Hi, we need a new robot for the autumn range: a spaceman for children of three and up, with a helmet, a headset microphone, claw hands and big boots. It plays music, lights up in the face, chest and hands, runs about a hard floor and turns away by itself when it bumps into something. The child poses the arms and they should stay put. Plan on 100,000 a year. It has to leave the factory at 5 dollars or less without cells, so please be strict about what we buy in.

The carton allows 250 mm of height, 180 mm of width and 110 mm of depth with the arms hanging, and 450 g with cells. On fresh cells I want at least 0.15 m/s. Our electronics are all 4.5 V, so use AA cells to suit (up to 14.5 by 50.5 mm each), about 2 W in play and 4 hours to a set. Parents open the battery compartment with a screwdriver, and the screw must stay with the door. Cells put in backwards mustn't harm anything, and nothing may get hot if a child holds the wheels.

Hands and microphone have to take the short 90 N pull of EN 71-1. Children also force arms past the end of their travel, so allow 45 N at the claw for that. We're a toy moulder: the plastic is made in house, and assembly is benches with screwdrivers, glue, soldering irons and small hand presses. We have no plastic welding and no two-shot moulding, and I won't buy either for this.

# The design

**What the brief comes down to**

The toy may weigh 450 g, so its wheels carry up to 4.4 N. The hard loads come from children: 90 N on a hand or the microphone, and 45 N at a claw with the arm against its stop. At 5 dollars, every motor and sensor has to earn its place.

**Getting about and turning away from walls**

1. *One motor, and a turret that steers itself.* The obvious layout is a motor for each wheel, with a bumper switch. Two 130-size motors at their rated 0.3 A take 2 × 0.3 × 4.5 = 2.7 W, over the 2 W aim, and need reversing drivers and a second gear train. I use one motor and put both driven wheels in a turret that can turn endlessly. A vertical spindle on the turret's axis drives a crown gear on the wheel axle. While the toy is free, the wheels roll. When a wall holds it, the same pinion drags the turret round until the wheels point to a free way. No sensor or wire enters the turret.

2. *Ratio.* A 22 mm wheel covers 69 mm a turn, so 0.15 m/s needs 130 rpm. The motor turns at 8,000 rpm under load, which allows at most 61:1. Stages of 8:24, 10:28, 10:30 and 9:18 give 50.4:1, so 159 rpm and 0.18 m/s.

3. *Torque to turn at a wall.* One wheel slips while the other rolls the turret round at 318 / (1 + 2 × 11.7 / 11) = 102 rpm. With all 4.4 N on the driven wheels and a friction of 0.8, the slipping wheel drags with 1.8 N, which takes 1.8 × 23.4 / 3.13 = 13 mN m at the spindle. The motor's rated 0.8 mN m gives 0.8 × 25.2 × 0.7 = 14 mN m there, and 53 mN m when stalled.

4. *Gears and bearings.* The gears are moulded acetal of module 0.5. The last pair, which bears the stalled motor, has module 0.7. The turret is acetal too. Its 6 mm hub runs in a bush about 8 mm long, so that a push on the wheels can't cock it. The axle's bearing walls are 2 mm thick and tied into a box. Two idle wheels in the heels, 40 mm behind the drive axle, complete the stance.

**A shell that closes over everything**

5. *Front and rear halves.* A left and right split would run through the visor and chest lens. Parted front to rear, the halves close round both shoulders, the neck and the base together, so six screws hold the whole body. The neck is a hexagon with a flange below, so the head can't be twisted and its wires are safe.

6. *ABS, screwed.* Without welding, the choice is glue, snaps or screws. A glued shell can't be opened for repair, and snaps strong enough for a 90 N pull are hard to close by hand, so I use tapping screws in moulded posts. That makes 31 screws, which is the price in labour. Shell walls are mostly 1.8 mm, arms 2.3 mm and most small pieces about 1.5 mm.

**Arms that stay put and survive a child**

7. *A rubber ring for friction.* Plastic rubbing on plastic would depend on a fit of hundredths. Each arm has a 19 mm stub in a 19.3 mm eye, with a greased ring of 1.5 mm cord in a 1.15 mm gap: 23% squeeze. An error of 0.1 mm in that gap shifts it by only 7 points.

8. *Stops.* A lug on the stub meets ribs in the body at 60° each way. The lamp's wires pass through an 8 mm bore on the pivot axis and can't be wound up.

9. *The 90 N pull.* The hand hangs by two hooks, 10 mm wide and 1.6 mm thick. Each takes 45 N, 1.65 mm off its middle: 74 / 4.3 + 45 / 16 = 20 MPa, where ABS yields at about 42. The sharp corner under each hook isn't in that sum and needs a radius. At the stub's groove, 90 N on a 28 mm lever gives 2,520 / 459 = 5.5 MPa.

**Cells, current and wrong plugs**

10. *Three AA cells crosswise in the back.* Upright cells would take 57 mm of a back whose flat is 60 mm tall, leaving no room for the door's screw and tabs. Crosswise they take 45 mm. Their weight lies between the drive axle and the idlers.

11. *Protection.* A diode against reversed cells would waste several tenths of the 4.5 V, so a MOSFET does that job. A 0.75 A resettable fuse guards against shorts. The chip reads the motor's current and cuts a motor that stays over 0.45 A for half a second.

12. *Plugs.* The supply has a two-way connector of 2.5 mm pitch and the motor a three-way one of 2 mm. Neither plug fits another socket. Lamps and speaker share a smaller two-way type. A lamp in the speaker's socket would have 4.7 ohm before it, not 68, so the speaker still needs its own type.

**How each family is made**

- Shells, arms, hands, visor, chest lens, ears, trim, speaker clamp, door, base, gearbox case and turret cover: injection-moulded ABS, in its clear grade MABS, tinted blue, for visor, lens, ears and hands. At 100,000 a year the moulds pay. Most walls have 1° of draft and most cores 0.6°.
- Gears, turret and gearbox lid: moulded acetal, as they run on steel, ABS or each other with only grease.
- Wheels: moulded PP. Driven wheels get separate TPE tyres, stretched on, as there is no two-shot moulding.
- Spindle and axle: 2 mm steel wire, knurled where gears and wheels are pressed on, nickel-plated.
- Contacts: stamped from 0.5 mm steel, nickel-plated. Wound springs give the force.
- Board: FR4, 50 × 32 mm.
- Bought: motor with its capacitor, speaker with its foam pad, slide switch, four LEDs, connectors, pins, rubber rings, screws and one brass insert.

**Order of assembly**

1. Press the pinion on the motor, and crown gear and wheels on the axle; stretch the tyres on.
2. Hang the open turret under the gearbox case, pass the spindle through with its pinion on, and press the output gear on. Lay in the wheelset and screw on the turret's cover.
3. Load pins, gears and motor, and close the lid. Screw the gearbox to the base and lay in the idlers.
4. Build the head, the arms with their lamps, and the front with its lens.
5. Fit insert, contacts, switch and board to the rear body. Lay in base, head and arms, plug in, test, and screw the front on.
6. Put in the cells and close the door.

For service, take off the door and take out the cells; six screws then free the front. Its lamp wires are long enough to lay it aside.

**Check against the brief**

- Size: met, 156 mm wide, 96 mm deep and 220 mm high with the arms hanging, where 180, 110 and 250 are allowed.
- Mass: planned at 350 g with cells; a piece-by-piece estimate says 395 g. Either is under 450 g. To be weighed.
- Speed: met on paper, 0.18 m/s at the motor's rated speed against 0.15.
- Turning at a wall: to be tested. 14 mN m against 13 leaves too little for friction in the last gears and the thrust collar, though the motor should give about 23 at its 0.45 A cut-off. The turret's lowest point is 1.9 mm above the floor, so this is no toy for carpets.
- Music, and lights in face, chest and hands: speaker and lamps are there; the chip is still to be chosen and its program to be written.
- 4.5 V: met, 3 × 1.5 V. Cells of 14.5 × 50.5 mm fit: each has 15 × 14.9 mm, and 55.4 mm with its spring. Power: motor 0.3 A, lamps 0.06 A and speaker 0.12 A make 2.2 W at the loudest; the average is to be measured.
- 4 hours: to be tested. It needs 2 / 4.5 × 4 = 1.8 Ah, which is tight for alkaline cells. If it falls short, the music must draw less.
- Door: met, it needs a screwdriver and keeps its screw, whose 4 mm of thread draw back into a 4.5 mm sleeve.
- Reversed cells: blocked if all three are reversed. A single one would leave about 1.5 V the right way round, which the MOSFET doesn't block; there the bay's lips should keep the cell's flat end 0.5 mm off the contact. To be tested. Held wheels: to be tested, as the cut-off depends on the chip's program, still to be written. If the chip hangs, the fuse may pass the stalled motor's 0.95 A, so a second cut-off must be worked out.
- Arms stay posed: to be tested. Friction is estimated at 200 mN m, where an arm at its 60° stop needs about 10.
- 90 N pulls: to be tested. For the microphone I estimate 27 MPa in the helmet, with the ear glued and the screws tight. If a pull lasts, the arms have little margin and the helmet none, since ABS bears only about 21 MPa for long; the helmet would need a thicker wall. A pull aside, which loads one hook more, has yet to be calculated.
- 45 N at the stop: to be tested. An arm's rear half alone would see an estimated 23 MPa, without counting the notch under the shoulder, which wants rounding. This is the first thing to try on a moulding. The stop's lug takes 45 × 70 / 13.5 = 233 N; size it and its rib for that first.
- Cost: not costed; it must be priced before release. One motor, no bumper switch, hand-posed arms and moulded gears serve it; 31 screws work against it.
- In-house trade: no welding or two-shot moulding, but the door's thread has to be tapped, which isn't among your bench trades. That stays open: can you tap it, or should the thread be moulded? The toolmaker should still look at shut-offs, gates and sharp inside corners.

design.py (build123d, millimetres) builds the pieces and their assembly, and ends with product, the parts list, where each made piece names the folder of its shop programs. Its other words: bodies: what moves as one, the first standing still; joins: how the copies of a body hold; joints: a tree, each at 0 in the pose drawn; holds_by: the pair that keeps a setting, or hand, or load; stops: copies that meet at the end of a range; couples: gears, screws, belts and cables; followers: pushed along until they touch; rolls: how it runs on the floor; cables: drawn only; order: each copy with the way it comes from, and how far; show: about six seconds of the product at work; along: threaded on before the wire is fixed; pushed: stays until it is moved on; yearly: how many are made in a year; spec: the ratings, loads, sizes and flows of such a product; drives: what moves each axis; tools: tool points with their payload. Part 1 of 3:

FILE: design.py
"""Battery toy robot: bump-and-go drive under the shoes, lights and music, arms posed by hand."""
from functools import cache
from math import acos, cos, degrees, pi, radians, sin, sqrt, tan

from build123d import *


# An outline is a list of corners (x, z, radius), anticlockwise as seen from the front.
FRONT, REAR = -1, 1
UP, DOWN = (0, 0, 1), (0, 0, -1)
WALL, ARM_WALL, DRAFT, CORE_DRAFT = 1.8, 2.3, 1, 0.6
THIN = 1.5  # the wall of small pieces
FAR = 60  # reaches through any shell
PLAY, GLUE = 0.1, 0.05
LIP_H = 1.2  # the lip at the seams takes the inner half of the wall
GROOVE_W, GROOVE_DEEP = 0.9, 0.5

# Tapping screws and their bosses
SCREW_D, SCREW_L, PILOT_D, POST_D, TUBE_D, WELL_D = 2.6, 10, 2.15, 5.5, 8.2, 5.6
SMALL_D, SMALL_L, SHORT_L, SMALL_PILOT_D, SMALL_POST_D = 2.2, 8, 6.5, 1.8, 4.6
SCREW_PLAY, TIP_ROOM, SOCKET_H = 0.25, 0.6, 1.2
# x, z, y where the halves meet, depth of the pilot hole
HELMET_SCREWS = [(i * x, z, -6, 19) for x, z in ((21, 204), (23, 150)) for i in (-1, 1)]
BODY_SCREWS = [(i * x, *rest) for x, *rest in ((20, 117.5, -14, 21), (24, 68.5, -3, 19), (45, 24, -17, 20)) for i in (-1, 1)]
ARM_SCREWS = [(19, 4, 0, 14), (19, -31, 0, 11.5)]

# Helmet
HEAD_Z, HEAD_R, HEAD_UP, HEAD_DOWN, HEAD_FULL = 176, 46, 42, 43, 0.89
POD_X, POD_Z, POD_TILT = 51.8, 166.5, 7
POD = [(0, 0, 0), (-0.4, 17.2, 2.4), (-16, 18.6, 0), (-16, 0, 0)]  # along the ear's axis, radius, corner
EAR_R, EAR_RISE, EAR_RIM, EAR_BACK, EAR_FLANGE_R, EAR_FLANGE_T = 14, 4.4, 1.3, -3.5, 15.1, 1.2
EAR_DOT_D, EAR_DOT_H, EAR_DOT_PITCH = 1.6, 0.4, 2.4  # a grid of dots inside the dome
# y, then x and z from the ear's centre, half height, half thickness; the last section rounds the tip
BOOM = [(-8, 2.1, -4.5, 5, 0.7), (-13.5, 1.7, -6, 6.8, 1.5), (-19, -0.6, -7.5, 8, 2), (-24, -5.8, -9.3, 8.4, 2.2), (-28.5, -11.6, -12.2, 7.8, 2.6), (-32, -17.3, -16.2, 6, 2.9), (-34.6, -22.3, -19.4, 4.3, 3), (-36, -25.1, -20.6, 2.9, 2.5), (-36.8, -25.8, -21, 1.2, 1.1)]
FOOT_AT, FOOT_W, FOOT_H = (-16.3, -31.4, -17.4), 4.2, 6  # the boom stands on the cheek
VISOR = [(26.4, 162.3, 2), (35.3, 171, 2), (35.3, 185.3, 2), (26.5, 196, 2), (11, 198, 90)]
VISOR_T, VISOR_PEG_X, VISOR_PEG_Z, VISOR_FLOOR = 1.6, 24.8, 180, -22
CROWN = [(5, -33.8, 16), (12.6, -31.8, 1), (17.5, -22, 30), (26, -2.5, 20), (26, 4, 2)]  # in plan; it ends 4 behind the seam, over the rear half
CROWN_T, CROWN_PEG_X, CROWN_PEG_D, CROWN_PEG_Z = 1.1, 9, 2, 213.5
CREST_H = 1  # the swell that the crown lies on; its flanks run between two outlines in plan, each at its height
CREST = {202: [(5, -37.6, 20), (15, -34.6, 6), (25, -25, 30), (37.4, 0, 20), (33, 16, 8)], 220: [(4, -29, 10), (10.6, -27.2, 2), (14.6, -20, 10), (22.6, 0, 6), (21.6, 4, 1.5)]}
CHIN_LINE = [(-15.2, 152.4), (-8, 148.4), (0, 147), (8, 148.4), (15.2, 152.4)]
CHEEK_LINE = [(15.2, 152.4), (20, 151.2), (26, 150.7), (31, 150.7), (34.5, 150.8), (37, 150.9)]
BROW_LINE = [(26, 195.4), (29, 198.8), (31.5, 201.7), (33.2, 203.6), (34.6, 205.2), (35.4, 206)]
FLUTE_R = 0.9  # the helmet's lines are round grooves
COLLAR_R, COLLAR_Z = 20.5, 130.5
COLLAR_WALL = 3.2  # it carries a knock on the head to the neck
NECK_R, NECK_FLANGE_R, NECK_Z, NECK_FLANGE_T, NECK_BORE = 10.4, 13, 127, 3.4, 12  # a hexagon keys the head
SPEAKER_D, SPEAKER_Y, SPEAKER_RIM, SPEAKER_H, MAGNET_D, CLAMP_X, CLAMP_W = 27, 39.5, 2.6, 5.2, 13, 19.5, 7
PAD_D, PAD_T, PAD_SQUEEZED = 10, 2, 1.4  # foam behind the magnet
CLAMP_Y = SPEAKER_Y - SPEAKER_H - PAD_SQUEEZED
SPEAKER_TAG, GRILLE_D, GRILLE_RINGS = (3, 10, -4), 1.8, ((4.5, 6), (9, 12))

# Body blocks: outline at the parting, outline of the face, depths front and rear, fullness, lean
CHEST = [(38.5, 79.5, 8), (44.3, 90, 14), (39.6, 129.5, 4)], [(25, 87, 4), (31, 91, 4), (31, 119, 3)], (38.6, 24), 3, 0.4
HIPS = [(33, 26, 6), (38.5, 86, 3)], [(22, 30, 4), (24, 83, 2)], (24.5, 25.5), 2.5, 0.3
FLANK = [(23, 64.5, 2), (38.8, 65.5, 3), (42, 90, 2), (3.6, 90, 2)], [(26, 67, 1), (29.5, 67.2, 1), (31.2, 87, 1), (11.4, 87, 1)], (28.5, 22), 1.6, 0.15
LEG = [(15, 43, 2), (43, 43, 2), (40.6, 68.4, 2), (18, 68.4, 2)], [(19, 47, 1), (37, 47, 1), (35, 63.5, 1), (21.5, 63.5, 1)], (26.5, 24), 3, 0.35
CUFF = [(11, 38, 2), (46.5, 38, 2), (44, 53.8, 2), (13, 53.8, 2)], [(16, 42, 1), (40, 42, 1), (39, 50, 1), (17, 50, 1)], (28, 27), 3.5, 0.35
ANKLE = [(5, 29, 2), (51.5, 29, 2), (49, 47, 5), (9, 47, 5)], [(12, 33, 1), (43, 33, 1), (42, 41, 2), (14, 41, 2)], (30.5, 29.5), 2.5, 0.3
SHOE = [(-13, 4, 3), (57.5, 4, 3.5), (60.8, 21, 34), (58, 41.5, 15.5), (-13, 41.5, 16)], [(24, 7, 1.6), (36, 7, 1.6), (37, 15, 20), (36, 23, 3), (24, 23, 3)], (50, 46), 1.15, 0.15
BELLY_FROM = 19  # the belly stands on the hips
BELLY = [(8, 28, 1), (13.5, 61, 9), (14, 91, 1)], [(4.5, 35, 1), (10, 61, 9), (10.6, 88, 1)], (15.5, 0), 5, 0.7
SHIELD = [(14, 27, 3), (25, 65.8, 1)], [(4, 38, 1), (10.2, 63.8, 0.5)], (14.6, 0), 4, 0.9
YOKE = [(31, 124, 1), (30, 130.4, 1.5)], [(1.5, 124.5, 0.5), (1.5, 127.5, 0.5)], (33, 21), 0.7, 0.45
HIP_PLATE = [(39.4, 50, 0.6), (43.8, 50, 0.6), (42.6, 69.2, 1), (39.4, 69.2, 0.6)], [(40, 52, 0.4), (42.6, 52, 0.4), (41.6, 66.5, 0.4), (40, 66.5, 0.4)], (12, 12), 4, 0.3
PACK = [(34.5, 63, 4), (35, 128.4, 5)], [(32, 66, 2), (32.5, 126.4, 3)], (0, 30.2), 8, 0.3
HORN = [(-0.3, 0, 0), (-0.8, 15.5, 2), (-4.5, 19, 3.5), (-14, 9, 0), (-14, 0, 0)]
DISC, DISC_Z = [(61.8, 0, 0), (61.2, 13.5, 2), (48, 14.8, 0), (48, 0, 0)], 21
TOE_LINES = 10.4, 20.4, 22.8
LENS_Z, LENS_W, LENS_H, LENS_R, LENS_Y, LENS_T = 101.8, 61.6, 24.8, 5.5, -39.7, 1.6
LENS_PEG_X, LENS_FLOOR, DISH_R, DISH_DEEP, BEZEL_W, LEDGE = 22.7, -31, 10, 1.5, 2, 0.8
FACET_W, FACET_H, FACET_PITCH = 1.2, 0.4, 1.6  # pyramids on the lens's back spread the light
WINDOW_Z, WINDOW_W, WINDOW_H, WINDOW_PROUD, WINDOW_FLANGE = 65.4, 11.4, 5.4, 0.6, 1.3
INSTEP_X, INSTEP_Y, INSTEP_Z = 28.6, -29, 36.2
INSTEP = [(8.5, 0, 1.5), (11.8, 3.8, 1.5), (7.5, 6.6, 8)], [(2.5, 0.5, 0.3), (3.6, 1.3, 0.3), (2.5, 2, 0.5)], (9, 0), 0.85, 0.12
TONGUE_W, TONGUE_H, TONGUE_L, TONGUE_Z = 10, 2, 5.4, 2.6

# Battery bay for IEC LR6 (AA) cells, 14.5 x 50.5 at most
CELL_D, CELL_L, CELL_PITCH, CELL_Y, BAY_Z = 14.3, 50.3, 15, 20.8, 99
BAY_W, BAY_H, BAY_FLOOR, BAY_WALL = 57, 3 * CELL_PITCH, 13.5, 1.6
CONTACT_T, CONTACT_W, CONTACT_H, SLOT_LIP, LIP_T = 0.5, 11, 12, 1.2, 1.1
CONTACT_X, CONTACT_Y = BAY_W / 2 - CONTACT_T, BAY_FLOOR + 1
PIP_D, PIP_H, PIP_Y = 2.2, 0.6, CELL_Y - CONTACT_Y  # 0.5 behind the lips, so that a plus nub of 1.0 reaches it
TAG_W, TAG_L, TAG_BEND, TAG_BEND_R, TAG_ROOT = 3.2, 6.4, 60, 0.5, CONTACT_Y - BAY_FLOOR + BAY_WALL
TAG_HOLE_D, TAG_HOLE_Y = 1.5, TAG_W / 2 - TAG_L
SPRING_D, SPRING_WIRE, SPRING_FREE, SPRING_L = 4.8, 0.5, 8.5, 2 * CONTACT_X - PIP_H - CELL_L
DOOR_W, DOOR_TOP, DOOR_BOTTOM, DOOR_Y, DOOR_SCREW_Z = 61, 123.4, 65.5, 28.4, 70.5
TAB_X, TAB_W, TAB_T, TAB_L = 10, 8, 1.4, 1.8
CUP_D, CUP_Y, INSERT_D, INSERT_L = 8.4, 26, 3.5, 5.7
# The screw's 4 of thread leave the insert for a sleeve 4.5 deep, and its neck then spins in the door's thread
CAPTIVE_M, CAPTIVE_PITCH, CAPTIVE_L, CAPTIVE_NECK_D, CAPTIVE_NECK_L = 2.5, 0.45, 10, 1.9, 6
SLEEVE_D, SLEEVE_BORE, SLEEVE_L = 6, 3, CAPTIVE_NECK_L - THIN
INSERT_Y = CUP_Y - SLEEVE_L
SWITCH_Z, SWITCH_Y, SWITCH_HOLES, SWITCH_TRAVEL, KNOB_W = 58, 17.8, 15, 3, 3  # a slide switch with a flange
SWITCH_PLATE, SWITCH_DEEP, SWITCH_PIN, SWITCH_TAG_L, KNOB_L = 0.5, 5.5, 3, 3, 10

# Board, facing the front on two bosses in front of the bay
BOARD_W, BOARD_H, BOARD_T, BOARD_Y, BOARD_Z = 50, 32, 1.2, 5, 96
BOARD_HOLES, BOARD_HOLE_D, BOARD_CORNER = 42, 2.4, 2
SOCKETS = {"supply": (-12, -11), "motor": (-3.3, -11), "right hand": (-17, 11), "visor": (-8.5, 11), "chest": (0, 11), "speaker": (8.5, 11), "left hand": (17, 11)}
PIN_PITCH, SOCKET_FLOOR, PLUG_GRIP = 2, 1.5, 0.04
# Connectors: the span of the pins; the socket's width, depth, height and wall; the height over its plug
PH_2 = PIN_PITCH, 5.9, 4.5, 6, 0.5, 8  # JST PH, two ways
PH_3 = 2 * PIN_PITCH, 7.9, 4.5, 6, 0.5, 8  # JST PH, three ways; the middle one is empty
XH_2 = 2.5, 7.4, 5.75, 7, 0.85, 9.8  # JST XH, two ways
OWN_PLUGS = {"supply": XH_2, "motor": PH_3}  # these two leads fit no other socket
SIGNAL_LEADS = [name for name in SOCKETS if name not in OWN_PLUGS]
LAMP_D, LAMP_SEAT, LEAD_PITCH, LEAD_L = 5, 1.5, 2.5, 4
POWER_WIRE, SIGNAL_WIRE = 1.2, 0.9  # 26 and 28 AWG, over the PVC

# Shoulders and arms: x along the pivot from its face, z up the arm
PIVOT_X, PIVOT_Z, PIVOT_TILT = 41.5, 119.5, 5
SWING = 60  # each way
BARREL = [(30.2, 0, 0), (29.2, 17.9, 11), (11, 17.2, 40), (0.8, 15, 2.2), (0.3, 0, 0)]
UPPER_ARM = [(7.4, -27, 2), (30.2, -27, 2), (29.2, 2, 3), (8, 2, 3)], [(16.5, -24, 1), (21.5, -24, 1), (21.5, -2, 1), (16.5, -2, 1)], (12.6, 12.6), 0.9, 0.08
FOREARM = [(9, -46.6, 1), (30.4, -46.6, 1), (32, -35, 30), (30.9, -18.5, 1), (6.7, -22, 1), (6.4, -35, 30)], [(16, -44.5, 0.5), (23, -44.5, 0.5), (23.4, -35, 20), (23, -21.5, 0.5), (15, -23, 0.5), (14.8, -35, 20)], (14, 14), 1.1, 0.2
WRIST_X, WRIST_Z = 19.7, -47
WRIST_BAND = [(8.5, WRIST_Z, 0.6), (30.9, WRIST_Z, 0.6), (31.2, -44.2, 0.6), (8.2, -44.2, 0.6)], [(16, -46.3, 0.3), (23.4, -46.3, 0.3), (23.4, -44.9, 0.3), (16, -44.9, 0.3)], (13.6, 13.6), 1.15, 0.2
ELBOW, ELBOW_Z = [(32.5, 0, 0), (32.3, 4.5, 0.8), (28.8, 4.7, 0), (28.8, 0, 0)], -21
PANEL_X, PANEL_Z, PANEL_W, PANEL_H = 19, -31.5, 10.5, 14.5
PANEL_RIBS, PANEL_RIB_L, PANEL_RIB_PITCH = 7, 7, 1.9
CHEVRONS = [
    [(3.2, 2.4), (8, -7.5), (10.4, -6.6), (6, 2.2), (8.1, 9.3), (5.2, 9.2)],
    [(8.8, 2.6), (12.9, -5.2), (15.6, -3.8), (11.6, 2.7), (13.3, 9.8), (10.4, 9.7)],
    [(14.8, 3.6), (16.8, -0.8), (18.2, 0.2), (18.9, 3), (18.1, 8.6), (16.4, 9)],
]
CHEVRON_R, CHEVRON_DEEP = 2.6, 1  # of their round floors
STUB_D, STUB_L, STUB_BORE, FLANGE_D, FLANGE_T, EYE_D = 19, 4.5, 8, 23, 3.5, 19.3
RING_ID, RING_CORD, RING_X, RING_GROOVE_W = 17, 1.5, -2.2, 2  # the eye squeezes the greased friction ring by 23%
LUG_R, LUG_ANGLE, STOP_T = 15, 25, 3.5  # the lug is a sector, by its half angle

# Left hand, from the middle of the wrist
PALM = [(-10.2, -0.2, 1), (-12.4, -3, 2), (-11.6, -12.6, 1), (-0.4, -12.6, 2.5), (1, -22.8, 0.5), (11, -22.8, 1.2), (11.4, -3.4, 2), (9.4, -0.2, 1)]
PALM_Y, MOUTH_W, MOUTH_Y, PALM_FLOOR = 10.4, 18, 7.8, -10.6
THUMB = [(-16, -20.4, 1.5), (-11.2, -21, 1), (-4.6, -12.2, 1), (-1.8, -11.4, 1), (-5, -3.4, 1.5), (-13.2, -4.6, 5)]
THUMB_Y, THUMB_CORE = 11.2, [(-13.8, -18.8, 0.5), (-12, -19, 0.5), (-8, -13.6, 0.4), (-12.9, -13.6, 0.4)]  # cored from behind
FINGERS = [(-14.2, -29.4, 1.5), (-0.6, -31.6, 1.5), (3.4, -29.2, 1), (3.8, -26, 1), (7.2, -22, 0.5), (-0.8, -19.4, 0.5), (-3.4, -24, 1.5), (-14.6, -23.2, 1.5)]
FINGER_Y, FINGER_PITCH, FINGER_GAP, KNUCKLE_Z = 9.5, 5, 1.2, -22.9
KNUCKLE_D, KNUCKLE_AT = 5.5, (5.9, -17.6)
HOOK_W, HOOK_T, HOOK_Z, HAND_LAMP_X, HAND_LAMP_Z = 10, 1.6, 2, -2, -3

# Drive, with x and y from the turret's axis and z from the floor
TURRET_Y, TURRET_R, TURRET_GAP = -10, 20, 1.4
COVER_Z, TURRET_TOP, HUB_D, COVER_SCREW_Y, COVER_SEAT = 3.2, 24.5, 6, 13.5, 7.5
THRUST_D, THRUST_Z = 10, 25.3  # the greased hub runs in a bush 8 long, so that a push on the wheels can't cock it
WHEEL_R, RIM_R, WHEEL_W, WHEEL_X, BEARING_X, BEARING_T = 11, 9, 5, 11.7, 7.4, 2
TIE_Y, TIE_T = 9, 1.2  # two cross walls tie the axle's bearing walls into a box
WHEEL_HUB_R, RIDGE, TYRE_CORNER, TYRE_STRETCH = 2.4, 0.4, 1, 0.25
SHAFT_D, SHAFT_CHAMFER, RUN_D, PRESS_D = 2, 0.25, 2.2, 1.92
AXLE_L, SPINDLE_Z, SPINDLE_L, PIN_L = 28.4, 14.5, 32, 16
MODULE, AXLE_MODULE, PRESSURE, BACKLASH, SHIFT = 0.5, 0.7, 20, 0.05, 0.3  # the last stage bears the stalled motor
MOTOR_TEETH, CROWN_TEETH, PINION_TEETH, MIDDLE_TEETH, OUTPUT_TEETH, SPINDLE_TEETH, AXLE_TEETH = 8, 24, 10, 28, 30, 9, 18
CROWN_R, AXLE_CROWN_R = 7, 7.6  # of their discs; the first runs 0.5 clear of the boss beside it
CROWN_TOOTH = 2.15  # modules high: the contact ratio stays over 1.1 when a crown has backed off by all its play
RATIO = CROWN_TEETH / MOTOR_TEETH * MIDDLE_TEETH * OUTPUT_TEETH / PINION_TEETH**2  # 25.2 to the spindle, twice that to the wheels
MIDDLE_WAY, CROWN_WAY = 45, 90
MIDDLE_AT = Vector(MODULE * (PINION_TEETH + OUTPUT_TEETH) / 2, 0).rotate(Axis.Z, MIDDLE_WAY)
CROWN_AT = MIDDLE_AT + Vector(MODULE * (PINION_TEETH + MIDDLE_TEETH) / 2, 0).rotate(Axis.Z, CROWN_WAY)
CASE_Z, OUTPUT_Z, MIDDLE_Z, CROWN_Z, MOTOR_Z, LID_Z = 29.3, 33.6, 33.2, 36.7, 44.3, 47.5
GEAR_RIM = 2.2  # from the pitch circle to the web
GEAR_W, PINION_W, DISC_T, GEAR_HUB_D, GEAR_TOP, OUTPUT_TOP = 2.5, 4, 1.2, 4.2, 43, 39.8
MIDDLE_TOP, PIN_BOSS_D = 40, 4  # the middle gear ends under the crown's disc, and a slim boss of the lid holds it down
MOTOR_D, MOTOR_FLATS, MOTOR_L, MOTOR_X = 20, 15, 25, CROWN_AT.X - 13.5  # 130-size can
MOTOR_NOSE_D, MOTOR_TAIL_D, MOTOR_SHAFT_L, MOTOR_SHAFT_OUT = 6, 10, 38, 9.5
MOTOR_TAG_X, MOTOR_TAG_Y, MOTOR_TAG_Z = 4, MOTOR_FLATS / 2 + 2.5, 2 - MOTOR_L
CASE = [(-17.6, -10.4, 9), (17.2, -10.4, 5), (17.2, 28.4, 8), (-33.3, 28.4, 2), (-33.3, 4.7, 2), (-17.6, 4.7, 0.6)]
LID_SCREWS, LID_END, EAR_X, EAR_W = [(-13.6, 1.4), (13, -6.2), (-0.6, 24.4)], -25, 26, 12
GUSSET_Y, GUSSET_H, PIN_Z = 5.1, 9, CASE_Z + 1.3
SOLE = [(41, -34, 10), (47.5, 0, 40), (43, 41.5, 6), (21, 41.5, 3), (6, 30.5, 3)]  # the opening for the base, in plan
BASE_Z, BASE_TOP, BASE_TAB_Y, BASE_TAB_X = 4.6, 8, 10, 51
IDLER_X, IDLER_Y, IDLER_R, IDLER_W, IDLER_HUB = 30, 30, 8, 5, 10
ARCH_Y, ARCH_TOP, ARCH_T, ARCH_FOOT, ARCH_GAP = 25, 38, 1.2, 2.6, 0.6  # the arch over each idler takes a drop on the heel


def both(half):
    """A symmetric outline from its right half."""
    return [*half, *((-x, z, r) for x, z, r in reversed(half))]


def oblong(w, h, r=0, x=0, z=0):
    return [(x + i * w / 2, z + k * h / 2, r) for i, k in ((-1, -1), (1, -1), (1, 1), (-1, 1))]


def bends(corners):
    """Each corner with its radius, the ways in and out, and the angle that it turns by."""
    points = [Vector(x, z) for x, z, _ in corners]
    for k, point in enumerate(points):
        into, out = (point - points[k - 1]).normalized(), (points[(k + 1) % len(points)] - point).normalized()
        yield point, corners[k][2], into, out, acos(min(into.dot(out), 1)) * (1 if into.cross(out).Z > 0 else -1)


def shrunk(corners, by):
    """The outline moved inward."""
    moved = []
    for point, r, into, out, turn in bends(corners):
        point += Vector(0, 0, 1).cross(into + out) * (by / (1 + cos(turn)))
        moved.append((point.X, point.Y, r and max(r - by * (1 if turn > 0 else -1), min(r, 0.2))))
    return moved


def spans(corners):
    """The outline's arcs and lines in turn, each as its control points with their weights."""
    arcs = [[(p - a * r * tan(abs(t) / 2), 1), (p, cos(t / 2)), (p + b * r * tan(abs(t) / 2), 1)] for p, r, a, b, t in bends(corners)]
    return [span for arc, after in zip(arcs, arcs[1:] + arcs[:1]) for span in (arc, [arc[2], after[0]])]


def outline(corners):
    """The outline as a face on the XY plane."""
    edges = []
    for span in spans(corners):
        (a, _), (b, _) = span[0], span[-1]
        if (b - a).length > 1e-6:
            edges.append(Edge.make_tangent_arc(a, span[1][0] - a, b) if len(span) == 3 else Edge.make_line(a, b))
    return Face(Wire(edges))


def level(y):
    """The sketch plane at y, with x to the right and z up."""
    return Plane.XZ.offset(-y)


def prism(corners, start, end, draft=DRAFT, plane=level):
    """The outline drawn from start to end along y, or along z on Plane.XY.offset. It narrows by the draft, or widens if that is negative."""
    ends = (corners, start), (shrunk(corners, abs(end - start) * tan(radians(draft))), end)
    return Solid.make_loft([plane(at) * outline(c).outer_wire() for c, at in ends], ruled=True)


def upright(corners, start, end, draft=DRAFT):
    return prism(corners, start, end, draft, Plane.XY.offset)


def rod(d, start, way, length, draft=0):
    """A round bar, d across at its start, that widens by the draft."""
    plane = Plane(start, z_dir=way)
    return Solid.make_cone(d / 2, d / 2 + length * tan(radians(draft)), length, plane) if draft else Solid.make_cylinder(d / 2, length, plane)


def pilot(d, mouth, way, depth, draft=CORE_DRAFT):
    """A cored hole with a lead-in. Seats for shafts go without draft."""
    return rod(d, mouth, way, depth, -draft) + rod(d + 0.7, mouth, way, 0.7, -35)


def pillow(block, side=FRONT, inset=0, start=0, past=0):
    """A conic loft from the outline at the parting to the face. With an inset it is the room inside, which may run past the parting."""
    base, face, depths, full, lean = block
    base, face = shrunk(base, inset), shrunk(face, 0.7 * inset)
    waist = [tuple(a + lean * (b - a) for a, b in zip(p, q)) for p, q in zip(base, face)]
    near, far = side * (start - past), side * (start + depths[side == REAR] - inset)
    skin = []
    for rows in zip(spans(base), spans(waist), spans(face)):
        points = [[(p.X, y, p.Y) for p, _ in row] for row, y in zip(rows, (near, far, far))]
        skin.append(Face.make_bezier_surface(points, [[w * k for _, w in row] for row, k in zip(rows, (1, full, 1))]))
    return Solid(Shell([*skin, level(near) * outline(base), level(far) * outline(face)]))


def centred(block):
    return both(block[0]), both(block[1]), *block[2:]


def across(profile):
    """The whole section of a round form, from the half above its axis."""
    return [*profile, *((x, -r, corner) for x, r, corner in reversed(profile[1:-1]))]


def turned(profile, inset=0, side=FRONT):
    """A profile (x, radius, corner) turned about x, from axis to axis. Its seam lies away from that side."""
    section = outline(shrunk(across(profile), inset)[: len(profile)])
    return Solid.revolve(section.rotate(Axis.X, 90 + 90 * side), 360, Axis.X)


def ring(*profile):
    """Points (x, radius) turned about x."""
    return Solid.revolve(Face(Wire.make_polygon([(x, 0, r) for x, r in profile])), 360, Axis.X)


def box(x0, x1, y0, y1, z0, z1):
    return Solid.make_box(abs(x1 - x0), abs(y1 - y0), abs(z1 - z0), Plane((min(x0, x1), min(y0, y1), min(z0, z1))))


def slab(y0, y1):
    return box(-150, 150, y0, y1, -150, 250)


def beyond(side, y=0):
    """All that lies on that side of y."""
    return slab(y, side * 150)


def paired(*solids):
    return [copy for solid in solids for copy in (solid, solid.mirror(Plane.YZ))]


def flute(line, form, radius):
    """The cutter for a round groove, whose centre runs over the front of the form through points (x, z)."""
    points = [min((at for at, _ in form.find_intersection_points(Axis((x, 0, z), (0, 1, 0)))), key=lambda at: at.Y) for x, z in line]
    with BuildPart() as cutter:
        with BuildLine() as path:
            Spline(*points)
        with BuildSketch(Plane(path.line @ 0, z_dir=path.line % 0)):
            Circle(radius)
        sweep()
    return cutter.part


def seam(outlines, inset, y0, y1, gaps=()):
    """All inside the outlines at the parting, less the gaps, from y0 to y1."""
    faces = [outline(shrunk(corners, inset)) for corners in outlines]
    sheet = faces[0].fuse(*faces[1:]).cut(*(outline(gap) for gap in gaps))
    return Solid.extrude(level(y0) * sheet.face(), (0, y1 - y0, 0))


def lip(outlines, gaps, wall=WALL):
    return seam(outlines, (wall + PLAY) / 2, 0, LIP_H, gaps)


def rebate(outlines, gaps, wall=WALL):
    band = seam(outlines, (wall - PLAY) / 2, -1, LIP_H + PLAY) - seam(outlines, WALL + 1, -2, 2)
    return band.cut(*(prism(shrunk(gap, 2 * PLAY), -2, 2, 0) for gap in gaps))


def bosses(screws, side):
    """Posts in a front half, tubes in a rear half."""
    if side == FRONT:
        return [rod(POST_D, (x, y, z), (0, -1, 0), FAR, CORE_DRAFT) for x, z, y, _ in screws]
    return [rod(TUBE_D, (x, y - SOCKET_H, z), (0, 1, 0), 1.5 * FAR, CORE_DRAFT) for x, z, y, _ in screws]


def noses(screws):
    """The ends of the tubes that reach into the front half, each with a socket for its post."""
    return [(tube & beyond(FRONT)) - rod(POST_D + 2 * PLAY, (x, y, z), (0, -1, 0), 2, 8) for tube, (x, z, y, _) in zip(bosses(screws, REAR), screws)]


def wells(screws):
    """The counterbores that the screws go in by."""
    return [rod(WELL_D, (x, y + WALL, z), (0, 1, 0), 1.5 * FAR, CORE_DRAFT) for x, z, y, _ in screws]


def screw_holes(screws, side):
    if side == FRONT:
        return [pilot(PILOT_D, (x, y, z), (0, -1, 0), depth) for x, z, y, depth in screws]
    return [well + rod(SCREW_D + SCREW_PLAY, (x, y - 1, z), (0, 1, 0), 4) for well, (x, z, y, _) in zip(wells(screws), screws)]


def lamp_wall(corners, floor, z):
    """The back of a lens pocket, with the boss for its lamp."""
    return prism(shrunk(corners, -1.4), floor + WALL, -FAR, -DRAFT) + rod(LAMP_D + 3, (0, floor + WALL + LAMP_SEAT, z), (0, -1, 0), 2)


def lamp_holes(floor, peg_x, z):
    screws = [rod(SMALL_D + SCREW_PLAY, (x, floor - 1, z), (0, 1, 0), 4) for x in (-peg_x, peg_x)]
    return [*screws, rod(LAMP_D + 2 * PLAY, (0, floor - 1, z), (0, 1, 0), 6)]


SHOULDER = Pos(PIVOT_X, 0, PIVOT_Z) * Rot(0, -PIVOT_TILT, 0)
EAR = Pos(POD_X, 0, POD_Z) * Rot(0, POD_TILT, 0)
OTHER_SIDE = Rot(0, 0, 180)


# ---------------------------------------------------------------- head


@cache
def ball(inset=0, side=FRONT):
    """The helmet's round form."""
    r, top, bottom, flat = HEAD_R - inset, HEAD_Z + HEAD_UP - inset, HEAD_Z - HEAD_DOWN + inset, 2
    with BuildPart() as form:
        with BuildSketch(Plane.XZ.rotated((0, 0, -90 * side))):
            with BuildLine():
                Bezier((flat, top), (r, top), (r, HEAD_Z), weights=[1, HEAD_FULL, 1])
                Bezier((r, HEAD_Z), (r, bottom), (flat, bottom), weights=[1, HEAD_FULL, 1])
                Polyline((flat, bottom), (0, bottom), (0, top), (flat, top))
            make_face()
        revolve(axis=Axis.Z)
    return form.part.solid()


def helmet_form(side, inset=0):
    """Ball, ear pods and collar as one solid, or the room inside them."""
    collar = turned([(0, 0, 0), (-0.5, COLLAR_R, 0), (-12, COLLAR_R, 0), (-12, 0, 0)], inset * COLLAR_WALL / WALL, side)
    with BuildPart() as form:
        add(ball(inset, side))
        add([*paired(EAR * turned(POD, inset, side)), Pos(0, 0, COLLAR_Z) * Rot(0, 90, 0) * collar])
    return form.part


def hexagon(r):
    return [(r * cos(k * pi / 3), r * sin(k * pi / 3), 1) for k in range(6)]


def crest(side):
    with BuildPart() as swell:
        add(Solid.make_loft([Plane.XY.offset(z) * outline(both(half)).outer_wire() for z, half in CREST.items()], ruled=True))
        add(ball(-CREST_H, side), mode=Mode.INTERSECT)
    return swell.part


def helmet_openings():
    """The holes in the seam: ears, crown pegs and the neck's bore."""
    ears = paired(EAR * rod(2 * (EAR_R + PLAY), (EAR_BACK - PLAY, 0, 0), (1, 0, 0), 2 * PLAY - EAR_BACK))
    pegs = paired(rod(CROWN_PEG_D + 2 * PLAY, (CROWN_PEG_X, 0, CROWN_PEG_Z), (0, 0, 1), 4.6 + CREST_H))
    return [*ears, *pegs, rod(NECK_BORE, (0, 0, NECK_Z - NECK_FLANGE_T - 0.5), (0, 0, 1), NECK_FLANGE_T + 8.4)]


def visor_pocket():
    seat = prism(shrunk(both(VISOR), -PLAY), VISOR_FLOOR - 1, -FAR, -CORE_DRAFT) - ball(VISOR_T)
    return seat, prism(shrunk(both(VISOR), LEDGE), VISOR_FLOOR, -FAR, -CORE_DRAFT)


def helmet_seam(form, y0, y1, play):
    """The lip or its rebate: over the top of the head, and from the collar to each ear."""
    return form & (box(-FAR, FAR, y0, y1, POD_Z + 22 - play, 250) + box(-FAR, FAR, y0, y1, COLLAR_Z + 8 - play, POD_Z - 20 + play))


def cheek_rib():
    # It ties a lower post to the wall behind the boom's foot, and runs out along the wall to the seam
    x, z, y, _ = HELMET_SCREWS[-1]
    edge, length = y - 2 * SOCKET_H, 15
    plan = [(x, -FAR, 0), (x + length, -FAR, 0), (x + length, -PLAY, 0), (x + length - 2, -PLAY, 0), (x + TUBE_D / 2, edge, 4), (x, edge, 0)]
    return prism(oblong(length, 1.1, 0, x + length / 2, z), 0, -FAR, -CORE_DRAFT) & upright(plan, z - WALL, z + WALL, 0)


def helmet_half(side):
    x, inner, outer = EAR_BACK - PLAY, EAR_R - 1, EAR_R + 4
    # The ear's flange lies in a groove of the rear half, and its ends butt against the front half
    groove = [(x - 0.1, EAR_R), (x + 3, EAR_R), (x + 3, outer)] if side == FRONT else [(x + 0.3, outer)]
    ear_rib = ring((x - 1.8, outer), (x - 1.3, inner), (x - 0.2, inner), *groove)
    flange = prism(oblong(FAR, NECK_FLANGE_T, 0, 0, NECK_Z - NECK_FLANGE_T / 2), 0, side * 20, CORE_DRAFT)
    with BuildPart() as room:
        add(helmet_form(side, WALL))
        add([*bosses(HELMET_SCREWS, side), *paired(EAR * ear_rib)], mode=Mode.SUBTRACT)
        if side == FRONT:
            add(lamp_wall(both(VISOR), VISOR_FLOOR, VISOR_PEG_Z), mode=Mode.SUBTRACT)
            add(paired(cheek_rib()), mode=Mode.SUBTRACT)
        else:
            add(rod(SPEAKER_D + 3.2, (0, SPEAKER_Y - 2.2, HEAD_Z), (0, 1, 0), 12, DRAFT), mode=Mode.SUBTRACT)
            add(paired(rod(SMALL_POST_D, (CLAMP_X, CLAMP_Y, HEAD_Z), (0, 1, 0), 12, DRAFT)), mode=Mode.SUBTRACT)
    with BuildPart() as half:
        add(helmet_form(side))
        add(crest(side))
        add(upright(hexagon(NECK_R), NECK_Z - 1, COLLAR_Z + 1, 0))
        add(upright(hexagon(NECK_FLANGE_R), NECK_Z - NECK_FLANGE_T - 1, NECK_Z + 1, 0) & flange)
        add(beyond(-side), mode=Mode.SUBTRACT)
        if side == FRONT:
            add(helmet_seam(ball((WALL + PLAY) / 2), 0, LIP_H, 0))
        add(room.part, mode=Mode.SUBTRACT)
        add(helmet_openings(), mode=Mode.SUBTRACT)
    return half.part


def make_helmet_front():
    chin, cheek, brow = (flute(line, ball(GROOVE_DEEP - FLUTE_R, REAR), FLUTE_R) for line in (CHIN_LINE, CHEEK_LINE, BROW_LINE))
    with BuildPart() as helmet:
        add(helmet_half(FRONT))
        for groove in (chin, *paired(cheek, brow)):
            add(groove, mode=Mode.SUBTRACT)
        for cut in visor_pocket():
            add(cut, mode=Mode.SUBTRACT)
        add([*screw_holes(HELMET_SCREWS, FRONT), *lamp_holes(VISOR_FLOOR, VISOR_PEG_X, VISOR_PEG_Z)], mode=Mode.SUBTRACT)
    return helmet.part


def make_helmet_rear():
    with BuildPart() as helmet:
        add(helmet_half(REAR))
        add(noses(HELMET_SCREWS))
        add(helmet_seam(ball((WALL - PLAY) / 2, REAR) - ball(WALL + 1, REAR), -1, LIP_H + PLAY, 2 * PLAY), mode=Mode.SUBTRACT)
        add(screw_holes(HELMET_SCREWS, REAR), mode=Mode.SUBTRACT)
        # Speaker seat, the room before its cone, and the grille
        add(rod(SPEAKER_D + 2 * PLAY, (0, SPEAKER_Y, HEAD_Z), (0, -1, 0), 3, 3), mode=Mode.SUBTRACT)
        add(rod(SPEAKER_D - 1.6, (0, SPEAKER_Y - 1, HEAD_Z), (0, 1, 0), 9, -DRAFT) & ball(WALL, REAR), mode=Mode.SUBTRACT)
        with BuildSketch(level(SPEAKER_Y)):
            with Locations((0, HEAD_Z)):
                Circle(GRILLE_D / 2)
                for radius, count in GRILLE_RINGS:
                    with PolarLocations(radius, count):
                        Circle(GRILLE_D / 2)
        extrude(amount=-10, mode=Mode.SUBTRACT)
        add(paired(pilot(SMALL_PILOT_D, (CLAMP_X, CLAMP_Y, HEAD_Z), (0, 1, 0), SMALL_L - WALL + TIP_ROOM)), mode=Mode.SUBTRACT)
    return helmet.part


def make_visor():
    pegs = [(x, VISOR_FLOOR, VISOR_PEG_Z) for x in (-VISOR_PEG_X, VISOR_PEG_X)]
    with BuildPart() as visor:
        add(prism(both(VISOR), VISOR_FLOOR, -FAR, CORE_DRAFT))
        add(ball(-PLAY), mode=Mode.INTERSECT)
        add(ball(VISOR_T - PLAY).cut(*(rod(SMALL_POST_D, at, (0, -1, 0), 30, CORE_DRAFT) for at in pegs)), mode=Mode.SUBTRACT)
        add([pilot(SMALL_PILOT_D, at, (0, -1, 0), 14) for at in pegs], mode=Mode.SUBTRACT)
    return visor.part


def make_crown():
    with BuildPart() as crown:
        add(upright(shrunk(both(CROWN), -0.3), HEAD_Z + 26, HEAD_Z + 50, 2))
        add(ball(-CREST_H - CROWN_T), mode=Mode.INTERSECT)
        add(ball(-CREST_H - GLUE).cut(*paired(rod(CROWN_PEG_D, (CROWN_PEG_X, 0, CROWN_PEG_Z), (0, 0, 1), 8))), mode=Mode.SUBTRACT)
    return crown.part


def make_right_ear():
    """A domed cup about x. It goes into the front half from the side; the rear half closes over its half flange."""
    inner, outer, flange_arc = EAR_BACK, EAR_BACK + EAR_FLANGE_T, 179
    rim, corner = (EAR_RIM, EAR_R - 0.05), (EAR_RIM - 1, EAR_R - THIN - 0.1)
    with BuildPart() as cup:
        with BuildSketch():
            with BuildLine():
                TangentArc((EAR_RISE, 0), rim, tangent=(0, 1))
                Polyline(rim, (inner, EAR_R), (inner, EAR_R - THIN), corner)
                dome = TangentArc((EAR_RISE - THIN, 0), corner, tangent=(0, 1))
                Line((EAR_RISE - THIN, 0), (EAR_RISE, 0))
            make_face()
        revolve(axis=Axis.X)
        for spot in (place.position for place in GridLocations(EAR_DOT_PITCH, EAR_DOT_PITCH, 10, 10).local_locations):
            if spot.length < EAR_R - THIN - EAR_DOT_D:
                x = dome.arc_center.X + sqrt(dome.radius**2 - spot.length**2)
                add(rod(EAR_DOT_D, (x + EAR_DOT_H, spot.X, spot.Y), (-1, 0, 0), 2 * EAR_DOT_H, -25))
        with BuildSketch(Plane.XY.rotated((-flange_arc / 2, 0, 0))):
            Polygon((inner, EAR_R - 1), (outer, EAR_R - 1), (outer, EAR_FLANGE_R), (inner, EAR_FLANGE_R), align=None)
        revolve(axis=Axis.X, revolution_arc=flange_arc)
    return cup.part


def make_left_ear():
    """The same cup with the microphone boom, whose tip is glued to the cheek by a foot."""
    x, y, z = FOOT_AT
    with BuildPart() as foot:
        add(prism(oblong(FOOT_W, FOOT_H, 1.4, y, z), x + 4, x - 12, DRAFT, Plane.YZ.offset))
        split(bisect_by=Plane(FOOT_AT, z_dir=(-3, 5, 0)))  # along the boom's middle
        add(EAR.inverse() * ball(-GLUE), mode=Mode.SUBTRACT)
    with BuildPart() as piece:
        add(make_right_ear())
        for y, x, z, height, thickness in BOOM:
            with BuildSketch(level(y)):
                with Locations((x, z)):
                    Ellipse(height, thickness, rotation=90)
        loft()
        add(foot.part)
    return piece.part


def make_speaker_clamp():
    with BuildPart() as clamp:
        with BuildSketch():
            SlotCenterToCenter(2 * CLAMP_X, CLAMP_W)
            with GridLocations(2 * CLAMP_X, 0, 2, 1):
                Circle((SMALL_D + SCREW_PLAY) / 2, mode=Mode.SUBTRACT)
        extrude(amount=WALL, taper=DRAFT)
    return clamp.part


# ---------------------------------------------------------------- body

BODY_SEAM = [both(CHEST[0]), both(HIPS[0]), *(corners for block in (FLANK, LEG, CUFF, ANKLE, SHOE) for corners in (block[0], both(block[0])[len(block[0]) :]))]
BODY_SEAM_GAPS = [oblong(120, 40, 0, 0, PIVOT_Z + 3), oblong(140, 36, 0, 0, DISC_Z - 4)]  # no lip at shoulders, neck and soles
LENS = oblong(LENS_W, LENS_H, LENS_R, 0, LENS_Z)
BELLY_Y = -BELLY_FROM - BELLY[2][0]
INSTEP_AT = Pos(INSTEP_X, INSTEP_Y, INSTEP_Z)
TONGUE = oblong(TONGUE_W, TONGUE_H, 0.8, 0, TONGUE_Z)


def body_form(side, inset=0, past=0):
    """One half of torso, legs and shoes as a solid, or the room inside it."""
    this_side = beyond(side, -side * past)
    with BuildPart() as flanks:
        add(pillow(SHOE, side, inset, past=past))
        if not inset:
            core = pillow(SHOE, side, GROOVE_DEEP, past=1)
            add([box(-1, 70, 0, side * FAR, z - GROOVE_W / 2, z + GROOVE_W / 2) - core for z in TOE_LINES], mode=Mode.SUBTRACT)
        split(bisect_by=Plane.YZ)
        for block in (ANKLE, CUFF, LEG, FLANK) if inset else (ANKLE, CUFF, LEG, FLANK, HIP_PLATE):
            add(pillow(block, side, inset, past=past))
        add((Pos(0, 0, DISC_Z) * turned(DISC, inset, side)) & this_side)
        mirror(about=Plane.YZ)
    with BuildPart() as form:
        add(flanks.part)
        for block in (HIPS, CHEST) if side == FRONT else (HIPS, CHEST, PACK):
            add(pillow(centred(block), side, inset, past=past))
        add(paired((SHOULDER * turned(HORN, inset, side)) & this_side))
        if not inset:
            add(pillow(centred(YOKE), side))
        if side == FRONT:
            for block in (SHIELD, BELLY):
                add(pillow(centred(block), side, inset, BELLY_FROM))
    return form.part


def shoulder_wall(side):
    """The thick wall round the pivot's eye, and the rib that stops the arm's lug."""
    eye = prism(oblong(10, FLANGE_D + 9.4, 0, 5.25 - STUB_L, 4), -3 * side, side * FAR, -CORE_DRAFT)
    a, b = (Vector(0, -r).rotate(Axis.Z, SWING + LUG_ANGLE) for r in (FLANGE_D / 2 + 0.5, LUG_R + 0.5))
    section = [(a.X, a.Y, 0), (b.X, b.Y, 0), (FAR, b.Y - 0.6, 0), (FAR, b.Y + STOP_T + 0.6, 0), (a.X, b.Y + STOP_T, 0)]
    stop = prism([(side * y, z, r) for y, z, r in section][::side], -10, 0, 0, Plane.YZ.offset)
    drafted = prism(oblong(2 * (STUB_L + FLANGE_T + 0.2), FAR), 0, side * FAR, -CORE_DRAFT)
    return SHOULDER * (eye + (stop & drafted))


def body_openings():
    """The holes in the seam: pivots, neck and sole."""
    eyes = paired(SHOULDER * rod(EYE_D, (-STUB_L - 1, 0, 0), (1, 0, 0), STUB_L + 1))
    return [*eyes, upright(shrunk(hexagon(NECK_R), -PLAY), NECK_Z - 1, COLLAR_Z + 0.5, 0), upright(shrunk(both(SOLE), -2 * PLAY), 0, BASE_TOP - 0.4, 0)]


def body_half(side, walls):
    shelf = prism(oblong(20, THIN, 0, BASE_TAB_X + 7.4, BASE_TOP + 0.3 + THIN / 2), 0, side * FAR, -CORE_DRAFT)  # holds the base down
    with BuildPart() as room:
        add(body_form(side, WALL, 2))
        add(prism(oblong(2 * NECK_FLANGE_R + 1, 8, 0, 0, NECK_Z - 3.7), -2 * side, side * (NECK_FLANGE_R - 1.4)))
        add([*bosses(BODY_SCREWS, side), *paired(shoulder_wall(side), shelf)], mode=Mode.SUBTRACT)
        add(walls, mode=Mode.SUBTRACT)
    with BuildPart() as half:
        add(body_form(side))
        if side == FRONT:
            add(lip(BODY_SEAM, BODY_SEAM_GAPS))
            add(pillow((shrunk(LENS, -BEZEL_W - 0.6), shrunk(LENS, -1), (6, 0), 3, 0.3), start=-LENS_Y - 6 + PLAY))
        add(room.part, mode=Mode.SUBTRACT)
        add(body_openings(), mode=Mode.SUBTRACT)
    return half.part


def front_pockets():
    lens = prism(shrunk(LENS, LEDGE), LENS_FLOOR, -FAR, -DRAFT) + prism(shrunk(LENS, -PLAY), LENS_Y + LENS_T, -FAR, -DRAFT)
    instep = prism(shrunk(both(INSTEP[0]), -PLAY), 0, -20, -DRAFT)  # it runs out forward over the shoe
    return [lens, *paired(INSTEP_AT * instep)]


def make_body_front():
    walls = [lamp_wall(LENS, LENS_FLOOR, LENS_Z), *paired(INSTEP_AT * prism(shrunk(both(INSTEP[0]), -THIN), THIN, -20, -DRAFT))]
    with BuildPart() as body:
        add(body_half(FRONT, walls))
        add(front_pockets(), mode=Mode.SUBTRACT)
        add(paired(INSTEP_AT * prism(TONGUE, 1, 0.2 - TONGUE_L)))
        add([*screw_holes(BODY_SCREWS, FRONT), *lamp_holes(LENS_FLOOR, LENS_PEG_X, LENS_Z)], mode=Mode.SUBTRACT)
        with BuildSketch(level(BELLY_Y + WALL + 1)):
            with Locations((0, WINDOW_Z)):
                RectangleRounded(WINDOW_W + 2 * PLAY, WINDOW_H + 2 * PLAY, 1 + PLAY)
        extrude(amount=WALL + 2, mode=Mode.SUBTRACT)
    return body.part


# Each contact's side, height and width: a single one and a bridge at each end of the bay
CONTACTS = [(i, BAY_Z + i * step * CELL_PITCH, CONTACT_W + wide * CELL_PITCH) for i in (-1, 1) for step, wide in ((1, 0), (-0.5, 1))]

CUP_POCKET = oblong(CUP_D + 4 * PLAY, CUP_D + 4 * PLAY + 5, CUP_D / 2, 0, DOOR_SCREW_Z - 2.5)  # open downward, as the door slides
SLEEVE_POCKET = oblong(SLEEVE_D + 4 * PLAY, SLEEVE_D + 4 * PLAY + TAB_L, SLEEVE_D / 2, 0, DOOR_SCREW_Z - TAB_L / 2)


def tab_windows():
    return paired(box(TAB_X - TAB_W / 2 - 0.2, TAB_X + TAB_W / 2 + 0.2, DOOR_Y - WALL - 0.2, DOOR_Y + 1, DOOR_TOP - 4, DOOR_TOP + 2 * PLAY))


def battery_bay():
    """The room for the cells, their contacts and the door."""
    with BuildPart() as bay:
        add(prism(oblong(2 * (CONTACT_X - LIP_T), BAY_H, 0.6, 0, BAY_Z), BAY_FLOOR, DOOR_Y + 1, -CORE_DRAFT))
        for z in (BAY_Z - CELL_PITCH / 2, BAY_Z + CELL_PITCH / 2):
            add(prism(oblong(CELL_L - 8, 1.3, 0.5, 0, z), BAY_FLOOR - 1, BAY_FLOOR + 4), mode=Mode.SUBTRACT)
        for i, z, width in CONTACTS:
            add(prism(oblong(CONTACT_T + PLAY, width + 2 * PLAY, 0, i * (BAY_W - CONTACT_T - PLAY) / 2, z), CONTACT_Y, DOOR_Y + 1, -CORE_DRAFT))
            add(prism(oblong(2, width - 2 * SLOT_LIP, 0, i * (CONTACT_X - 0.8), z), CONTACT_Y, DOOR_Y + 1, -CORE_DRAFT))
            add(box(i * (CONTACT_X - LIP_T - 0.2), i * BAY_W / 2, CONTACT_Y - TAG_ROOT, CONTACT_Y, z - TAG_W / 2 - 0.2, z + TAG_W / 2 + 0.2))
        add(box(-DOOR_W / 2 - 2 * PLAY, DOOR_W / 2 + 2 * PLAY, DOOR_Y, FAR, DOOR_BOTTOM - 5, DOOR_TOP + 2 * PLAY))
        add(tab_windows())
        add(prism(CUP_POCKET, CUP_Y, DOOR_Y + 1, -DRAFT))
        add(prism(SLEEVE_POCKET, INSERT_Y, CUP_Y, -DRAFT))
        add(rod(INSERT_D, (0, INSERT_Y, DOOR_SCREW_Z), (0, -1, 0), INSERT_L + THIN))
    return bay.part


def wheel_arch():
    """Two webs stand on the ends of an idler's pin and run up into the shoe's roof; a shelf over the wheel ties them."""
    inner, foot, shelf = IDLER_HUB / 2 + ARCH_GAP, IDLER_R + SHAFT_D / 2 + PLAY, 2 * IDLER_R + ARCH_GAP
    outer, toe = inner + ARCH_T, inner + ARCH_FOOT
    half = [(inner, shelf), (inner, foot), (toe, foot), (toe, foot + ARCH_T), (outer, foot + ARCH_FOOT), (outer, ARCH_TOP), (inner, ARCH_TOP), (inner, shelf + ARCH_T)]
    return Pos(IDLER_X, 0, 0) * prism(both([(x, z, 0) for x, z in half]), ARCH_Y, FAR, -CORE_DRAFT)

def make_body_rear():
    bay_wall = prism(oblong(BAY_W + 2 * BAY_WALL, BAY_H + 2 * BAY_WALL, 1.5, 0, BAY_Z), BAY_FLOOR - BAY_WALL, FAR, -CORE_DRAFT)
    tab_rooms = paired(box(TAB_X - TAB_W / 2 - 0.2, TAB_X + TAB_W / 2 + 0.2, DOOR_Y - TAB_T - 2, FAR, DOOR_TOP + 2 * PLAY, DOOR_TOP + 9))
    door_wall = box(-DOOR_W / 2 - 2 * WALL, DOOR_W / 2 + 2 * WALL, DOOR_Y - WALL, FAR, DOOR_BOTTOM - 5, DOOR_TOP + 5)
    small_posts = {(BOARD_HOLES / 2, BOARD_Y, BOARD_Z): SMALL_L - BOARD_T, (SWITCH_HOLES / 2, SWITCH_Y, SWITCH_Z): SHORT_L - SWITCH_PLATE}
    walls = [
        (bay_wall + door_wall).cut(*tab_rooms),
        prism(shrunk(CUP_POCKET, -THIN), CUP_Y - WALL, FAR, -DRAFT),
        prism(shrunk(SLEEVE_POCKET, -WALL), INSERT_Y - WALL, CUP_Y, -DRAFT),
        rod(2 * INSERT_D, (0, INSERT_Y - INSERT_L - 2 * THIN, DOOR_SCREW_Z), (0, 1, 0), INSERT_L + 2, DRAFT),
        prism(oblong(THIN, 3, 0, 0, DOOR_SCREW_Z + INSERT_D), INSERT_Y - INSERT_L - THIN, INSERT_Y, -CORE_DRAFT),  # ties that boss to the bay
        *paired(wheel_arch(), *(rod(SMALL_POST_D, at, (0, 1, 0), 8, DRAFT) for at in small_posts)),
    ]
    with BuildPart() as body:
        add(body_half(REAR, walls))
        add(noses(BODY_SCREWS))
        add(rebate(BODY_SEAM, BODY_SEAM_GAPS), mode=Mode.SUBTRACT)
        add(battery_bay(), mode=Mode.SUBTRACT)
        add([*screw_holes(BODY_SCREWS, REAR), *paired(*(pilot(SMALL_PILOT_D, at, (0, 1, 0), grip + TIP_ROOM) for at, grip in small_posts.items()))], mode=Mode.SUBTRACT)
        with BuildSketch(level(SWITCH_Y + 3)):
            with Locations((0, SWITCH_Z)):
                RectangleRounded(KNOB_W + SWITCH_TRAVEL + 1, KNOB_W + 1, 0.5)
        extrude(amount=-KNOB_L, mode=Mode.SUBTRACT)
    return body.part


def lens_facets():
    """A diagonal grid of pyramids, clear of the ledge, the dish and the pegs."""
    count, field = round(LENS_W / FACET_PITCH), outline(shrunk(LENS, LEDGE + FACET_W))
    pyramid = Rot(0, 45, 0) * prism(oblong(FACET_W, FACET_W), 0, FACET_H, 45)
    grid = (place.position.rotate(Axis.Z, 45) for place in GridLocations(FACET_PITCH, FACET_PITCH, count, count).local_locations)
    free = (at for at in grid if at.length > DISH_R + FACET_W and min((at - (i * LENS_PEG_X, 0)).length for i in (-1, 1)) > SMALL_POST_D / 2 + FACET_W)
    return [Pos(at.X, LENS_Y + LENS_T, LENS_Z + at.Y) * pyramid for at in free if field.is_inside((at.X, LENS_Z + at.Y))]


def make_chest_lens():
    pegs = [(x, LENS_FLOOR, LENS_Z) for x in (-LENS_PEG_X, LENS_PEG_X)]
    with BuildPart() as lens:
        add(prism(LENS, LENS_Y + LENS_T, LENS_Y))
        add(rod(2 * DISH_R, (0, LENS_Y - 1, LENS_Z), (0, 1, 0), 4), mode=Mode.SUBTRACT)
        with BuildSketch(Plane.XY.offset(LENS_Z)):
            with BuildLine():
                for y in (LENS_Y, LENS_Y + LENS_T):
                    TangentArc((0, y + DISH_DEEP), (DISH_R, y), tangent=(1, 0))
                Line((0, LENS_Y + DISH_DEEP), (0, LENS_Y + LENS_T + DISH_DEEP))
                Line((DISH_R, LENS_Y), (DISH_R, LENS_Y + LENS_T))
            make_face()
        revolve(axis=Axis((0, 0, LENS_Z), (0, 1, 0)))
        add([rod(SMALL_POST_D, at, (0, -1, 0), LENS_FLOOR - LENS_Y - 1, DRAFT) for at in pegs])
        add([pilot(SMALL_PILOT_D, at, (0, -1, 0), LENS_FLOOR - LENS_Y - LENS_T) for at in pegs], mode=Mode.SUBTRACT)
        add(lens_facets())
    return lens.part


def make_belly_window():
    """A dark plug that goes in from behind; z = 0 is the inside of the wall."""
    with BuildPart() as window:
        with BuildSketch():
            RectangleRounded(WINDOW_W + 2 * WINDOW_FLANGE, WINDOW_H + 2 * WINDOW_FLANGE, 1.5)
        extrude(amount=-WINDOW_FLANGE)
        with BuildSketch():
            RectangleRounded(WINDOW_W, WINDOW_H, 1)
        extrude(amount=WALL + WINDOW_PROUD, taper=DRAFT)
        fillet(window.edges().group_by(Axis.Z)[-1], 0.4)
        with BuildSketch(Plane.XY.offset(-WINDOW_FLANGE)):
            RectangleRounded(WINDOW_W - 2.8, WINDOW_H - 2.8, 0.5)
        extrude(amount=WALL + WINDOW_PROUD, taper=DRAFT, mode=Mode.SUBTRACT)
    return window.part


def make_instep():
    with BuildPart() as instep:
        add(pillow(centred(INSTEP)))
        add(prism(shrunk(TONGUE, -GLUE), 1, -TONGUE_L), mode=Mode.SUBTRACT)
    return instep.part


def make_door():
    """It slides up until its tabs are under the body's lip; a captive screw, sunk in a cup whose sleeve bears on the insert, holds it there."""
    with BuildPart() as door:
        add(prism(oblong(DOOR_W, DOOR_TOP - DOOR_BOTTOM, 1.5, 0, (DOOR_TOP + DOOR_BOTTOM) / 2), DOOR_Y, DOOR_Y + WALL))
        with BuildSketch(level(DOOR_Y - PLAY)):
            with Locations((-TAB_X, DOOR_TOP), (TAB_X, DOOR_TOP)):
                Rectangle(TAB_W, 2 * TAB_L)
        extrude(amount=TAB_T)
        with BuildSketch(level(DOOR_Y - PLAY)):
            with Locations((-TAB_X, DOOR_TOP), (TAB_X, DOOR_TOP)):
                Rectangle(TAB_W, TAB_L, align=(Align.CENTER, Align.MAX))
        extrude(amount=-PLAY)
        with BuildSketch(level(DOOR_Y + WALL)):  # thumb grip
            with Locations((0, DOOR_SCREW_Z + 11)):
                with GridLocations(0, 2.5, 1, 4):
                    SlotOverall(16, 1.2)
        extrude(amount=-0.5, taper=20)
        add(rod(CUP_D, (0, DOOR_Y, DOOR_SCREW_Z), (0, -1, 0), DOOR_Y - CUP_Y, -DRAFT))
        add(rod(SLEEVE_D, (0, CUP_Y, DOOR_SCREW_Z), (0, -1, 0), SLEEVE_L, -DRAFT))
        add(rod(SLEEVE_BORE, (0, INSERT_Y, DOOR_SCREW_Z), (0, 1, 0), SLEEVE_L, -CORE_DRAFT), mode=Mode.SUBTRACT)
        add(rod(WELL_D, (0, CUP_Y + THIN, DOOR_SCREW_Z), (0, 1, 0), 4, DRAFT), mode=Mode.SUBTRACT)
        add(rod(CAPTIVE_M, (0, CUP_Y, DOOR_SCREW_Z), (0, 1, 0), THIN), mode=Mode.SUBTRACT)  # tapped
    return door.part


def contact_outline(width):
    """The plate stands on y = 0, with its corners there cut for a lead-in, and the tag lies below."""
    return both([(TAG_W / 2, -TAG_L, 0.8), (TAG_W / 2, 0, 0.3), (width / 2 - 0.6, 0, 0.3), (width / 2, 1.5, 0.3), (width / 2, CONTACT_H, 0.6)])


def pips(width):
    """One on each cell's axis: it meets the plus nub, or seats the spring."""
    return [(i * (width - CONTACT_W) / 2, PIP_Y) for i in ((-1, 1) if width > CONTACT_W else (1,))]


def flat_contact(width):
    foot, top, seated = PIP_D / 2 + PIP_H, PIP_D / 2, (Align.CENTER, Align.CENTER, Align.MIN)
    with BuildPart() as flat:
        with BuildSketch():
            add(outline(contact_outline(width)))
            with Locations((0, TAG_HOLE_Y)):
                Circle(TAG_HOLE_D / 2, mode=Mode.SUBTRACT)
        extrude(amount=CONTACT_T)
        for z, mode in ((CONTACT_T, Mode.ADD), (0, Mode.SUBTRACT)):
            with Locations(*((x, y, z) for x, y in pips(width))):
                Cone(foot, top, PIP_H, align=seated, mode=mode)
    return flat.part


TAG_ARC = radians(TAG_BEND) * (TAG_BEND_R + CONTACT_T / 2)
TAG_HINGE = Pos(0, -TAG_ROOT, -TAG_BEND_R)
TAG_BENT = TAG_HINGE * Rot(TAG_BEND, 0, 0) * TAG_HINGE.inverse() * Pos(0, TAG_ARC, 0)


def fitted_contact(width):
    """Its tag goes through the bay's floor, and is bent over behind it."""
    flat = flat_contact(width)
    with BuildPart() as contact:
        add(flat & beyond(REAR, -TAG_ROOT))
        revolve(contact.faces().sort_by(Axis.Y)[0], Axis(TAG_HINGE.position, (1, 0, 0)), TAG_BEND)
        add(TAG_BENT * (flat & beyond(FRONT, -TAG_ROOT - TAG_ARC)))
    return contact.part


def make_end_contact():
    return fitted_contact(CONTACT_W)


def make_bridge_contact():
    return fitted_contact(CONTACT_W + CELL_PITCH)


def make_contact_spring():
    with BuildPart() as spring:
        with BuildSketch():
            Circle(SPRING_D / 2)
            Circle(SPRING_D / 2 - SPRING_WIRE, mode=Mode.SUBTRACT)
        extrude(amount=SPRING_L)
    return spring.part


def make_board():
    with BuildPart() as board:
        with BuildSketch():
            RectangleRounded(BOARD_W, BOARD_H, BOARD_CORNER)
            with GridLocations(BOARD_HOLES, 0, 2, 1):
                Circle(BOARD_HOLE_D / 2, mode=Mode.SUBTRACT)
        extrude(amount=BOARD_T)
    return board.part


# ---------------------------------------------------------------- arms

ARM_SEAM = [across(BARREL), UPPER_ARM[0], FOREARM[0]]
ARM_SEAM_GAPS = [oblong(12, FLANGE_D + 2, 0, -1), oblong(40, 10, 0, WRIST_X, WRIST_Z)]


def arm_form(side, inset=0, past=0):
    with BuildPart() as form:
        add(turned(BARREL, inset, side) & beyond(side, -side * past))
        for block in (UPPER_ARM, FOREARM) if inset else (UPPER_ARM, FOREARM, WRIST_BAND):
            add(pillow(block, side, inset, past=past))
        if not inset:
            add((Pos(0, 0, ELBOW_Z) * turned(ELBOW, 0, side)) & beyond(side))
    return form.part
